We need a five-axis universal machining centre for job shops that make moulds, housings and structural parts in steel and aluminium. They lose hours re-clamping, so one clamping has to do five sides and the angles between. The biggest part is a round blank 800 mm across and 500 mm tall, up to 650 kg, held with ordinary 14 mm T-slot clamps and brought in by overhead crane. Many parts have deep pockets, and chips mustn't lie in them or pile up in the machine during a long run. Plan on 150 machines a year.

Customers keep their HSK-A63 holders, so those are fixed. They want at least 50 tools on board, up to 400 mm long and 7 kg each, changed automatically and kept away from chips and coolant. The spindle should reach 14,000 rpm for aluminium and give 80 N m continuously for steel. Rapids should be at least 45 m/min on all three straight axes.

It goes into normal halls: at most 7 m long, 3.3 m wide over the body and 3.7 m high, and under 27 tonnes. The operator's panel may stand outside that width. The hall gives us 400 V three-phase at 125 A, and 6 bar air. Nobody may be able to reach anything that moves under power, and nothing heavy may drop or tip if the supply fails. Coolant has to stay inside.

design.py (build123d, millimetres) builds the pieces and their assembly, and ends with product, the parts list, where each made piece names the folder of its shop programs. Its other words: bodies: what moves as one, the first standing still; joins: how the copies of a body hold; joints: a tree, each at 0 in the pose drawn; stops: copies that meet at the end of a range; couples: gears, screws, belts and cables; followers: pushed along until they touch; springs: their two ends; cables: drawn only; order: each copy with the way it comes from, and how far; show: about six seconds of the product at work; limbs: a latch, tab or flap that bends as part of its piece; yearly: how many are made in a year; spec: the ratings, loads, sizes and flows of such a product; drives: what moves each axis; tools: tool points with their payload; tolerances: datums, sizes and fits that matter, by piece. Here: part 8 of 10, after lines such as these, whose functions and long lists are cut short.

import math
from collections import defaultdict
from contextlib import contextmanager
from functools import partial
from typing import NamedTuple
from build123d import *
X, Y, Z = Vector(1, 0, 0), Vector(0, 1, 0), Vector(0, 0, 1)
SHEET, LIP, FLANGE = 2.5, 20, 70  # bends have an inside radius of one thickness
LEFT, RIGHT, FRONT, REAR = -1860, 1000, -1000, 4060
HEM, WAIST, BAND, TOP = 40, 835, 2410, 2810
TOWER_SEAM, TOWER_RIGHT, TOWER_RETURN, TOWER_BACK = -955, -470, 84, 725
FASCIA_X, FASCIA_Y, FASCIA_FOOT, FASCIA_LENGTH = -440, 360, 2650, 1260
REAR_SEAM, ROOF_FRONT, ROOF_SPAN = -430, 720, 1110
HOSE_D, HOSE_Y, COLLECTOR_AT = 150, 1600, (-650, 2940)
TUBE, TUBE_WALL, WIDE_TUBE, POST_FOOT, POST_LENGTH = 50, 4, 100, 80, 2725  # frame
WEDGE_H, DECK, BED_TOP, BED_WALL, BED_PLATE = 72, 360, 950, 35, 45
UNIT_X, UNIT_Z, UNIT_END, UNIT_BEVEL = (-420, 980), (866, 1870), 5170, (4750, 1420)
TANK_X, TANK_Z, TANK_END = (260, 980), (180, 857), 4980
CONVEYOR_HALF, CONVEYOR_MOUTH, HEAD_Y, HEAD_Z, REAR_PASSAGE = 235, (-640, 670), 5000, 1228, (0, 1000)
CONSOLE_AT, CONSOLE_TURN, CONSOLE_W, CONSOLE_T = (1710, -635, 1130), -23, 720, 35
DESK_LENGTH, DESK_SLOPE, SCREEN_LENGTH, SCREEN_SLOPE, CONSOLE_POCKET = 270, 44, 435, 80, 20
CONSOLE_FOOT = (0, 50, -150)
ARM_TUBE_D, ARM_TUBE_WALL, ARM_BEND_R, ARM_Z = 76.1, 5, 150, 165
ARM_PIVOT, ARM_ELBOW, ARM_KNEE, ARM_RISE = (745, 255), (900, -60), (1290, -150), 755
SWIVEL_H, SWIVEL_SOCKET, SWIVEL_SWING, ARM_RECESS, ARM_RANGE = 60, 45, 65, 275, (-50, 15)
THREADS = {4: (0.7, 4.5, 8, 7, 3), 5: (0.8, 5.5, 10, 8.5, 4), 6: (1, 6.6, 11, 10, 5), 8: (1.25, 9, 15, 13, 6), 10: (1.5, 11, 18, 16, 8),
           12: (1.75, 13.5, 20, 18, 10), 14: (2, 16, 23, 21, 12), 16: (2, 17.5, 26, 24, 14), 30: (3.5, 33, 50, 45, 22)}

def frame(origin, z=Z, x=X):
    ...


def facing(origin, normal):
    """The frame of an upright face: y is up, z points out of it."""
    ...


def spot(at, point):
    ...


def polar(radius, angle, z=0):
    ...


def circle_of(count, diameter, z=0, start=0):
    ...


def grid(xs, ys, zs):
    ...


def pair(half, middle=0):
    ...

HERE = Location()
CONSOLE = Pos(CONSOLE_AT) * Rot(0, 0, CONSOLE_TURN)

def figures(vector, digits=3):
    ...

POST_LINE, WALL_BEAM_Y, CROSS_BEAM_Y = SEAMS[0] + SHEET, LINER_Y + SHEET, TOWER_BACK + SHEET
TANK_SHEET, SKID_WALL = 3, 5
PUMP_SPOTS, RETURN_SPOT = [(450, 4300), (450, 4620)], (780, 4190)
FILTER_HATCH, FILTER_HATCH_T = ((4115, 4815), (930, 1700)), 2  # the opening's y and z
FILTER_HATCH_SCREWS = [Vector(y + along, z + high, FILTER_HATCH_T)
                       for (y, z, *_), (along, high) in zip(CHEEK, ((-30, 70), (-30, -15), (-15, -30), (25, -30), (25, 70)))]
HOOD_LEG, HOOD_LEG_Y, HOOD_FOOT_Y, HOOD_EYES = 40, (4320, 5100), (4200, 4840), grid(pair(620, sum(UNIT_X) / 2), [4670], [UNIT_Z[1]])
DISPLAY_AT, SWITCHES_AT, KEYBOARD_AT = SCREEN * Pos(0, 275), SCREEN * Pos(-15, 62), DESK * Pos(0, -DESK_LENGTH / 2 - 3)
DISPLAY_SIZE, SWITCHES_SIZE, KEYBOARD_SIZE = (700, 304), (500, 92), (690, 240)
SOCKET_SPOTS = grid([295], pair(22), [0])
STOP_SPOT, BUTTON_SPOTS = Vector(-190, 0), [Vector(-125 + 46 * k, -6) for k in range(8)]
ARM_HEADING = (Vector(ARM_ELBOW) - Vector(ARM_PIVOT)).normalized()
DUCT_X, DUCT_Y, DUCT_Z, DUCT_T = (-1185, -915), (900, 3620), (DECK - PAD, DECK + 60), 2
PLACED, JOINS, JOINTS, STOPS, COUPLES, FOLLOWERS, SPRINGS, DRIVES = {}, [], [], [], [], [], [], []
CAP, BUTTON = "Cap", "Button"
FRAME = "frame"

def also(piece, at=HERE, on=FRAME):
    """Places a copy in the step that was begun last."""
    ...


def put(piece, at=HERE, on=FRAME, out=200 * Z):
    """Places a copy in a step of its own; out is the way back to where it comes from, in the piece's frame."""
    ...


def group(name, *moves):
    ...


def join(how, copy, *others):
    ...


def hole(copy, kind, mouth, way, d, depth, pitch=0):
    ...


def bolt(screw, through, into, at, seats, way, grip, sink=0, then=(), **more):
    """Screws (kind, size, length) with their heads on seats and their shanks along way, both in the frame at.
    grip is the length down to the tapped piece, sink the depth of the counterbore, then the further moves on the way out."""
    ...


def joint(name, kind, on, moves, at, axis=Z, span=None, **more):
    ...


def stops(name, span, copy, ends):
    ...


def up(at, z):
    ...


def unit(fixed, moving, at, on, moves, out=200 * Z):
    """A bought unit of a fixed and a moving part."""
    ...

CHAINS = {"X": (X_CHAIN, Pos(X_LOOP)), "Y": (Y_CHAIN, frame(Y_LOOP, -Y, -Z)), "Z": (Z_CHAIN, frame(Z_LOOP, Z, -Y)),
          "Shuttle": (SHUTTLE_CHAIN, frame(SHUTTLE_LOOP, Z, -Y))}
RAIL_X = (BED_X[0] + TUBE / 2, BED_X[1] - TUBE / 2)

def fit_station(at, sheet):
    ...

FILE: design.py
def erect_roofs():
    top = Pos(0, 0, TOP)
    for piece, at in (("Tower roof", facing((FASCIA_X, FASCIA_Y - FASCIA_LENGTH, FASCIA_FOOT), X)), ("Front roof", facing((FASCIA_X, FASCIA_Y, FASCIA_FOOT), -Y))):
        with group(piece.lower(), 300 * Z):
            fascia, roof = put("Fascia", at), put(piece, top)
            join("weld", fascia, roof)  # spot welds
    for roof, under, xs, ys in (("Tower roof-1", TUBES["tower beam"], [TOWER_SEAM + TUBE / 2], (-850, -200, 450)), ("Tower roof-1", TOWER_PANEL, [-520], [FRONT + 14]),
                                ("Tower roof-1", TUBES["wall beam"], [-520], [WALL_BEAM_Y + TUBE / 2]),
                                ("Front roof-1", TUBES["wall beam"], (-380, 210, 800), [WALL_BEAM_Y + TUBE / 2])):
        bolt((BUTTON, 6, 10), [roof], under, top, grid(xs, ys, [SHEET]), -Z, SHEET)
    roofs = [put(piece, Pos(0, ROOF_FRONT + k * ROOF_SPAN, TOP)) for k, piece in enumerate(("Duct roof sheet", "Fan roof sheet", "Roof sheet"))]
    for roof in roofs:
        for side, x in zip(("Left head", "Right head"), RAIL_X):
            bolt((BUTTON, 6, 10), [roof], TUBES[side], PLACED[roof].at, grid([x], pair(430, ROOF_SPAN / 2), [SHEET]), -Z, SHEET)
    at = Pos(*COLLECTOR_AT, TOP + SHEET)
    collector = put("Mist collector", at)
    for roof, y in zip(roofs[1:], pair(300)):
        bolt((BUTTON, 6, 10), [collector], roof, at, grid(pair(280), [y], [5]), -Z, 5)


def erect_rear_unit():
    """Gives the tank's lid."""
    with group("tank", 1000 * X):
        trough = put("Tank trough")
        ends = [put(piece, facing((0, y, 0), -Y), out=out * Z) for piece, y, out in (("Tank front", REAR + TANK_SHEET, 100), ("Tank back", TANK_END, -100))]
        join("weld", trough, *ends, *[put("Tank skid", frame((x, REAR + 70, TANK_Z[0] / 2), Y), out=100 * Y) for x in (320, 700)])
        at = frame((sum(TANK_X) / 2 - 100, TANK_END - 60, TANK_Z[0]), -Z)
        boss = put("Drain boss", at)
        join("weld", trough, boss)
        put("Drain plug", up(at, 14))
        hole(trough, "clear", at.position, Z, 22, TANK_SHEET + 0.5)
        at = facing((TANK_X[0] + 100, TANK_END, TANK_Z[1] - 70), Y)
        join("weld", ends[1], put("Drain boss", at))
        put("Level eye", up(at, 10))
        hole(ends[1], "clear", at.position, -Y, 22, TANK_SHEET + 0.5)
        at = facing((TANK_X[1] - 55, TANK_END, 690), Y)
        pad = put("Filter pad", at)
        join("weld", ends[1], pad)
        bolt((BUTTON, 8, 16), [put("Coolant filter", up(at, 10))], pad, at, grid(pair(28), pair(74), [20]), -Z, 10)
    bolt((BUTTON, 6, 10), ends[:1], REAR_PANEL, HERE, grid((400, 840), [REAR + TANK_SHEET], [TANK_Z[1] - 25]), -Y, TANK_SHEET)
    at = Pos(0, 0, TANK_Z[1])
    lid = put("Tank lid", at, out=800 * X)
    bolt((BUTTON, 6, 10), [lid], trough, at, grid((TANK_X[0] + 18, TANK_X[1] - 18), pair(380, (REAR + TANK_END) / 2), [5]), -Z, 5)
    for piece, (x, y) in zip(("Flushing pump", "Pressure pump"), PUMP_SPOTS):
        at = Pos(x, y, TANK_Z[1] + 5) * Rot(0, 0, 180)
        bolt((CAP, 8, 20), [put(piece, at, out=700 * Z)], lid, at, circle_of(4, 162, 12, 45), -Z, 12)
    join("rests", lid, put("Return filter", Pos(*RETURN_SPOT, TANK_Z[1] + 5), out=700 * Z))
    at = Pos(800, 4700, TANK_Z[1] + 5)
    put("Level switch", at, out=550 * Z)
    hole(lid, "tapped", at.position, -Z, 20, 5.5, pitch=1.5)
    return lid


def erect_rear_hood():
    with group("rear hood", 8 * Z, 1200 * Y):
        wrap = put("Hood wrap")
        left, right = put("Hood cheek", facing((UNIT_X[0], 0, 0), X), out=-100 * Z), put("Hatch cheek", facing((UNIT_X[1] - SHEET, 0, 0), X))
        join("weld", wrap, left, right, *[put("Lifting pad", frame(eye - SHEET * Z, -Z)) for eye in HOOD_EYES])
        join("weld", left, *[put("Hood leg", Pos(UNIT_X[0] + SHEET + HOOD_LEG / 2, y), out=100 * X) for y in HOOD_LEG_Y])
        foot = put("Hood foot", out=-100 * X)
        join("weld", right, foot)
    for eye in HOOD_EYES:
        hole(wrap, "clear", eye, -Z, THREADS[10][1], SHEET + 0.5)
    bolt((BUTTON, 6, 10), [foot], TANK_LID, HERE, grid([UNIT_X[1] - 42], (4260, 4640), [TANK_Z[1] + 9]), -Z, 4, then=[150 * Z, 200 * X])
    at = facing((UNIT_X[1], 0, 0), X)
    bolt((BUTTON, 6, 10), [put("Filter hatch", at)], right, at, FILTER_HATCH_SCREWS, -Z, FILTER_HATCH_T)
    bolt((BUTTON, 6, 10), [wrap], REAR_PANEL, HERE, grid((-330, 270, 870), [REAR + SHEET], [UNIT_Z[1] + 18]), -Y, SHEET)
    fit_station(facing((UNIT_X[0] + 80, UNIT_END, HEAD_Z), Y), wrap)


# ---------------------------------------------------------------- Erection: console

ARM_FOOT = frame((*ARM_PIVOT, ARM_Z), Z, ARM_HEADING)


def screw_swivel(name, swivel, under, on, span):
    base, socket = swivel
    bolt((CAP, 8, 50), [base], under, PLACED[base].at, [polar(63, angle, -33) for angle in (90, 150, 210, 270)], Z, 33, 9)
    joint(name, "hinge", on, name, PLACED[base].at, Z, span, holds_by=[base, socket])
    stops(name, span, socket, (base, base))


def erect_arm_swivel():
    """Goes under the bed before the plinth closes it in. Gives the elbow."""
    on, at = "console arm", up(ARM_FOOT, ARM_RECESS - ARM_Z)
    with group("arm swivel", 400 * X):
        swivel = put("Swivel base", at * Rot(0, 0, sum(ARM_RANGE) / 2)), also("Swivel socket", at, on)
        elbow = put("Arm elbow", ARM_FOOT, on, -100 * Z)
        join("clamp", elbow, swivel[1])
    screw_swivel(on, swivel, BED, FRAME, ARM_RANGE)
    return elbow


def erect_console():
    on = "console"
    tube = put("Console arm", Pos(ARM_FOOT.position), "console arm", 300 * ARM_HEADING)
    bolt((CAP, 10, 16), [ELBOW], tube, ARM_FOOT, grid((42, 72), [0], [-ARM_TUBE_D / 2 - 8]), Z, 8, 4, [-70 * Y, 60 * Z, 700 * X])  # through the slot
    with group(on, 100 * Z):
        housing = put("Console housing", CONSOLE, on)
        fittings = {"Monitor": [("Display", 0, 0, 0)],
                    "Switch plate": [("Stop collar", *(STOP_SPOT + Z)), ("Stop button", *(STOP_SPOT + 11 * Z)), *[("Push button", *(place + Z)) for place in BUTTON_SPOTS]],
                    "Keyboard": [("Key field", -10, 65, 1), ("Trackball", 275, 55, 1), ("Override knob", 160, -55, 1), ("Override knob", 270, -55, 1)]}
        for piece, at, (width, height) in (("Monitor", DISPLAY_AT, DISPLAY_SIZE), ("Switch plate", SWITCHES_AT, SWITCHES_SIZE), ("Keyboard", KEYBOARD_AT, KEYBOARD_SIZE)):
            insert = put(piece, CONSOLE * at, on, 25 * Z)
            for fitting, *place in fittings[piece]:
                also(fitting, CONSOLE * at * Pos(*place), on)
            rows = [20 - height / 2] if piece == "Switch plate" else pair(height / 2 - 20)
            bolt((BUTTON, 5, 25), [housing], insert, CONSOLE * at, grid(pair(width / 2 - 20), rows, [-CONSOLE_T]), Z, CONSOLE_T - CONSOLE_POCKET)
        for place in SOCKET_SPOTS:
            put("Data socket", CONSOLE * SWITCHES_AT * Pos(place), on, 40 * Z)
        swivel = unit("Swivel base", "Swivel socket", CONSOLE * Pos(CONSOLE_FOOT), on, "console arm", -100 * Z)
        screw_swivel(on, swivel, housing, "console arm", pair(SWIVEL_SWING / 2))
    join("clamp", tube, swivel[1])

# ---------------------------------------------------------------- Cables and hoses: their terms

POWER, SIGNAL, CONTROL, EARTH = "#e0701c plastic", "#3a9a48 plastic", "grey plastic", "#b4c828 plastic"
OIL, WATER, AIR, PIPE = "black rubber", "#2858b0 plastic", "#58a8e0 plastic", "#e8e0c8 plastic"
CABLES, LEADS = [], defaultdict(int)


class Bend(NamedTuple):
    """A corner of a line's course."""
    body: str
    at: Vector
    radius: float = 0


def via(*corners, on=FRAME, at=HERE, radius=0):
    return [Bend(on, spot(at, Vector(corner)), radius) for corner in corners]


class Way:
    """A chain, duct or clipped run. Each line takes the next lane: side by side on its floor, then in a layer above."""

    def __init__(self, size, across, bends, layers=2):
        (self.height, self.width), self.across, self.bends, self.layers, self.layer, self.taken = size, across, bends, layers, 0, 0

    def place(self, d):
        if self.taken + d + 1 > self.width:
            self.layer, self.taken = self.layer + 1, 0
        self.taken += d + 1
        return (-1) ** self.layer * (self.taken - (d + 1 + self.width) / 2), (self.layer / (self.layers - 1) - 0.5) * (self.height - d - 1)

    def lane(self, d):
        legs, (aside, above) = [(b.at - a.at).normalized() for a, b in zip(self.bends, self.bends[1:])], self.place(d)
        offset, lane = self.across * aside + legs[0].cross(self.across) * above, []
        for bend, into, out in zip(self.bends, legs[:1] + legs, legs + legs[-1:]):
            offset -= into * (offset.dot(into + out) / into.dot(into + out))
            lane.append(bend._replace(at=bend.at + offset))
            offset -= out * offset.dot(out)
        return lane


def chain_loop(axis, on):
    """From the fixed end round the loop."""
    chain, at = CHAINS[axis]
    low, high = pair(chain.radius, chain.height / 2)
    return via((chain.radius, 0, low), (chain.radius, 0, high), on=on, at=at, radius=chain.height / 2)


DUCT, CROSSING = Way((60, DUCT_X[1] - DUCT_X[0] - 10), X, [], layers=3), DECK + 90  # lines cross the duct at this height


def in_duct(d, start, end):
    aside, above = DUCT.place(d)
    x, ramp, low = sum(DUCT_X) / 2 + aside, math.copysign(260, end.Y - start.Y), DUCT_Z[0] + 37 + above
    floor = [(x, start.Y + ramp, low), (x, end.Y - ramp, low)] * (abs(end.Y - start.Y) > 600)
    return via((x, start.Y, CROSSING), *floor, (x, end.Y, CROSSING))


def line(finish, d, *stages):
    """A line through stages: lists of bends, and ways. Cables bend at three diameters, hoses at ten; where there is less room stands an elbow."""
    bends, stages = [], [stage.lane(d) if isinstance(stage, Way) and stage is not DUCT else stage for stage in stages]
    for k, stage in enumerate(stages):
        bends += in_duct(d, bends[-1].at, stages[k + 1][0].at) if stage is DUCT else stage
    legs = [b.at - a.at for a, b in zip(bends, bends[1:])]
    least = d * (10 if finish in (OIL, WATER, AIR) else 3)
    setbacks = [0, *[max(least, bend.radius) * math.tan(math.radians(into.get_angle(out) / 2)) for bend, into, out in zip(bends[1:], legs, legs[1:])], 0]
    shares = [1, *[(leg.length - 2) / max(a + b, leg.length - 2) for leg, a, b in zip(legs, setbacks, setbacks[1:])], 1]
    through = []
    for k, (bend, into, out) in enumerate(zip(bends, legs[:1] + legs, legs + legs[-1:])):
        setback = setbacks[k] * min(shares[k:k + 2])
        into, out, quarter = into.normalized(), out.normalized(), math.radians(into.get_angle(out) / 4)
        middle = bend.at + (out - into).normalized() * setback * math.tan(quarter) if setback > 100 else None
        points = [(bend.at - into * setback, into)] * (setback > 1) + [(middle, (into + out).normalized())] * (setback > 100) + [(bend.at + out * setback, out)]
        through += [[bend.body, figures(at, 1), figures(way)] for at, way in points]
    CABLES.append({"d": d, "finish": finish, "through": through})


def into(copy, mouth, out, lead):
    """The last two bends of a line that ends on a copy; mouth and the way out of it are in the piece's coordinates."""
    return via(Vector(mouth) + out * lead, mouth, on=PLACED[copy].body, at=PLACED[copy].at)
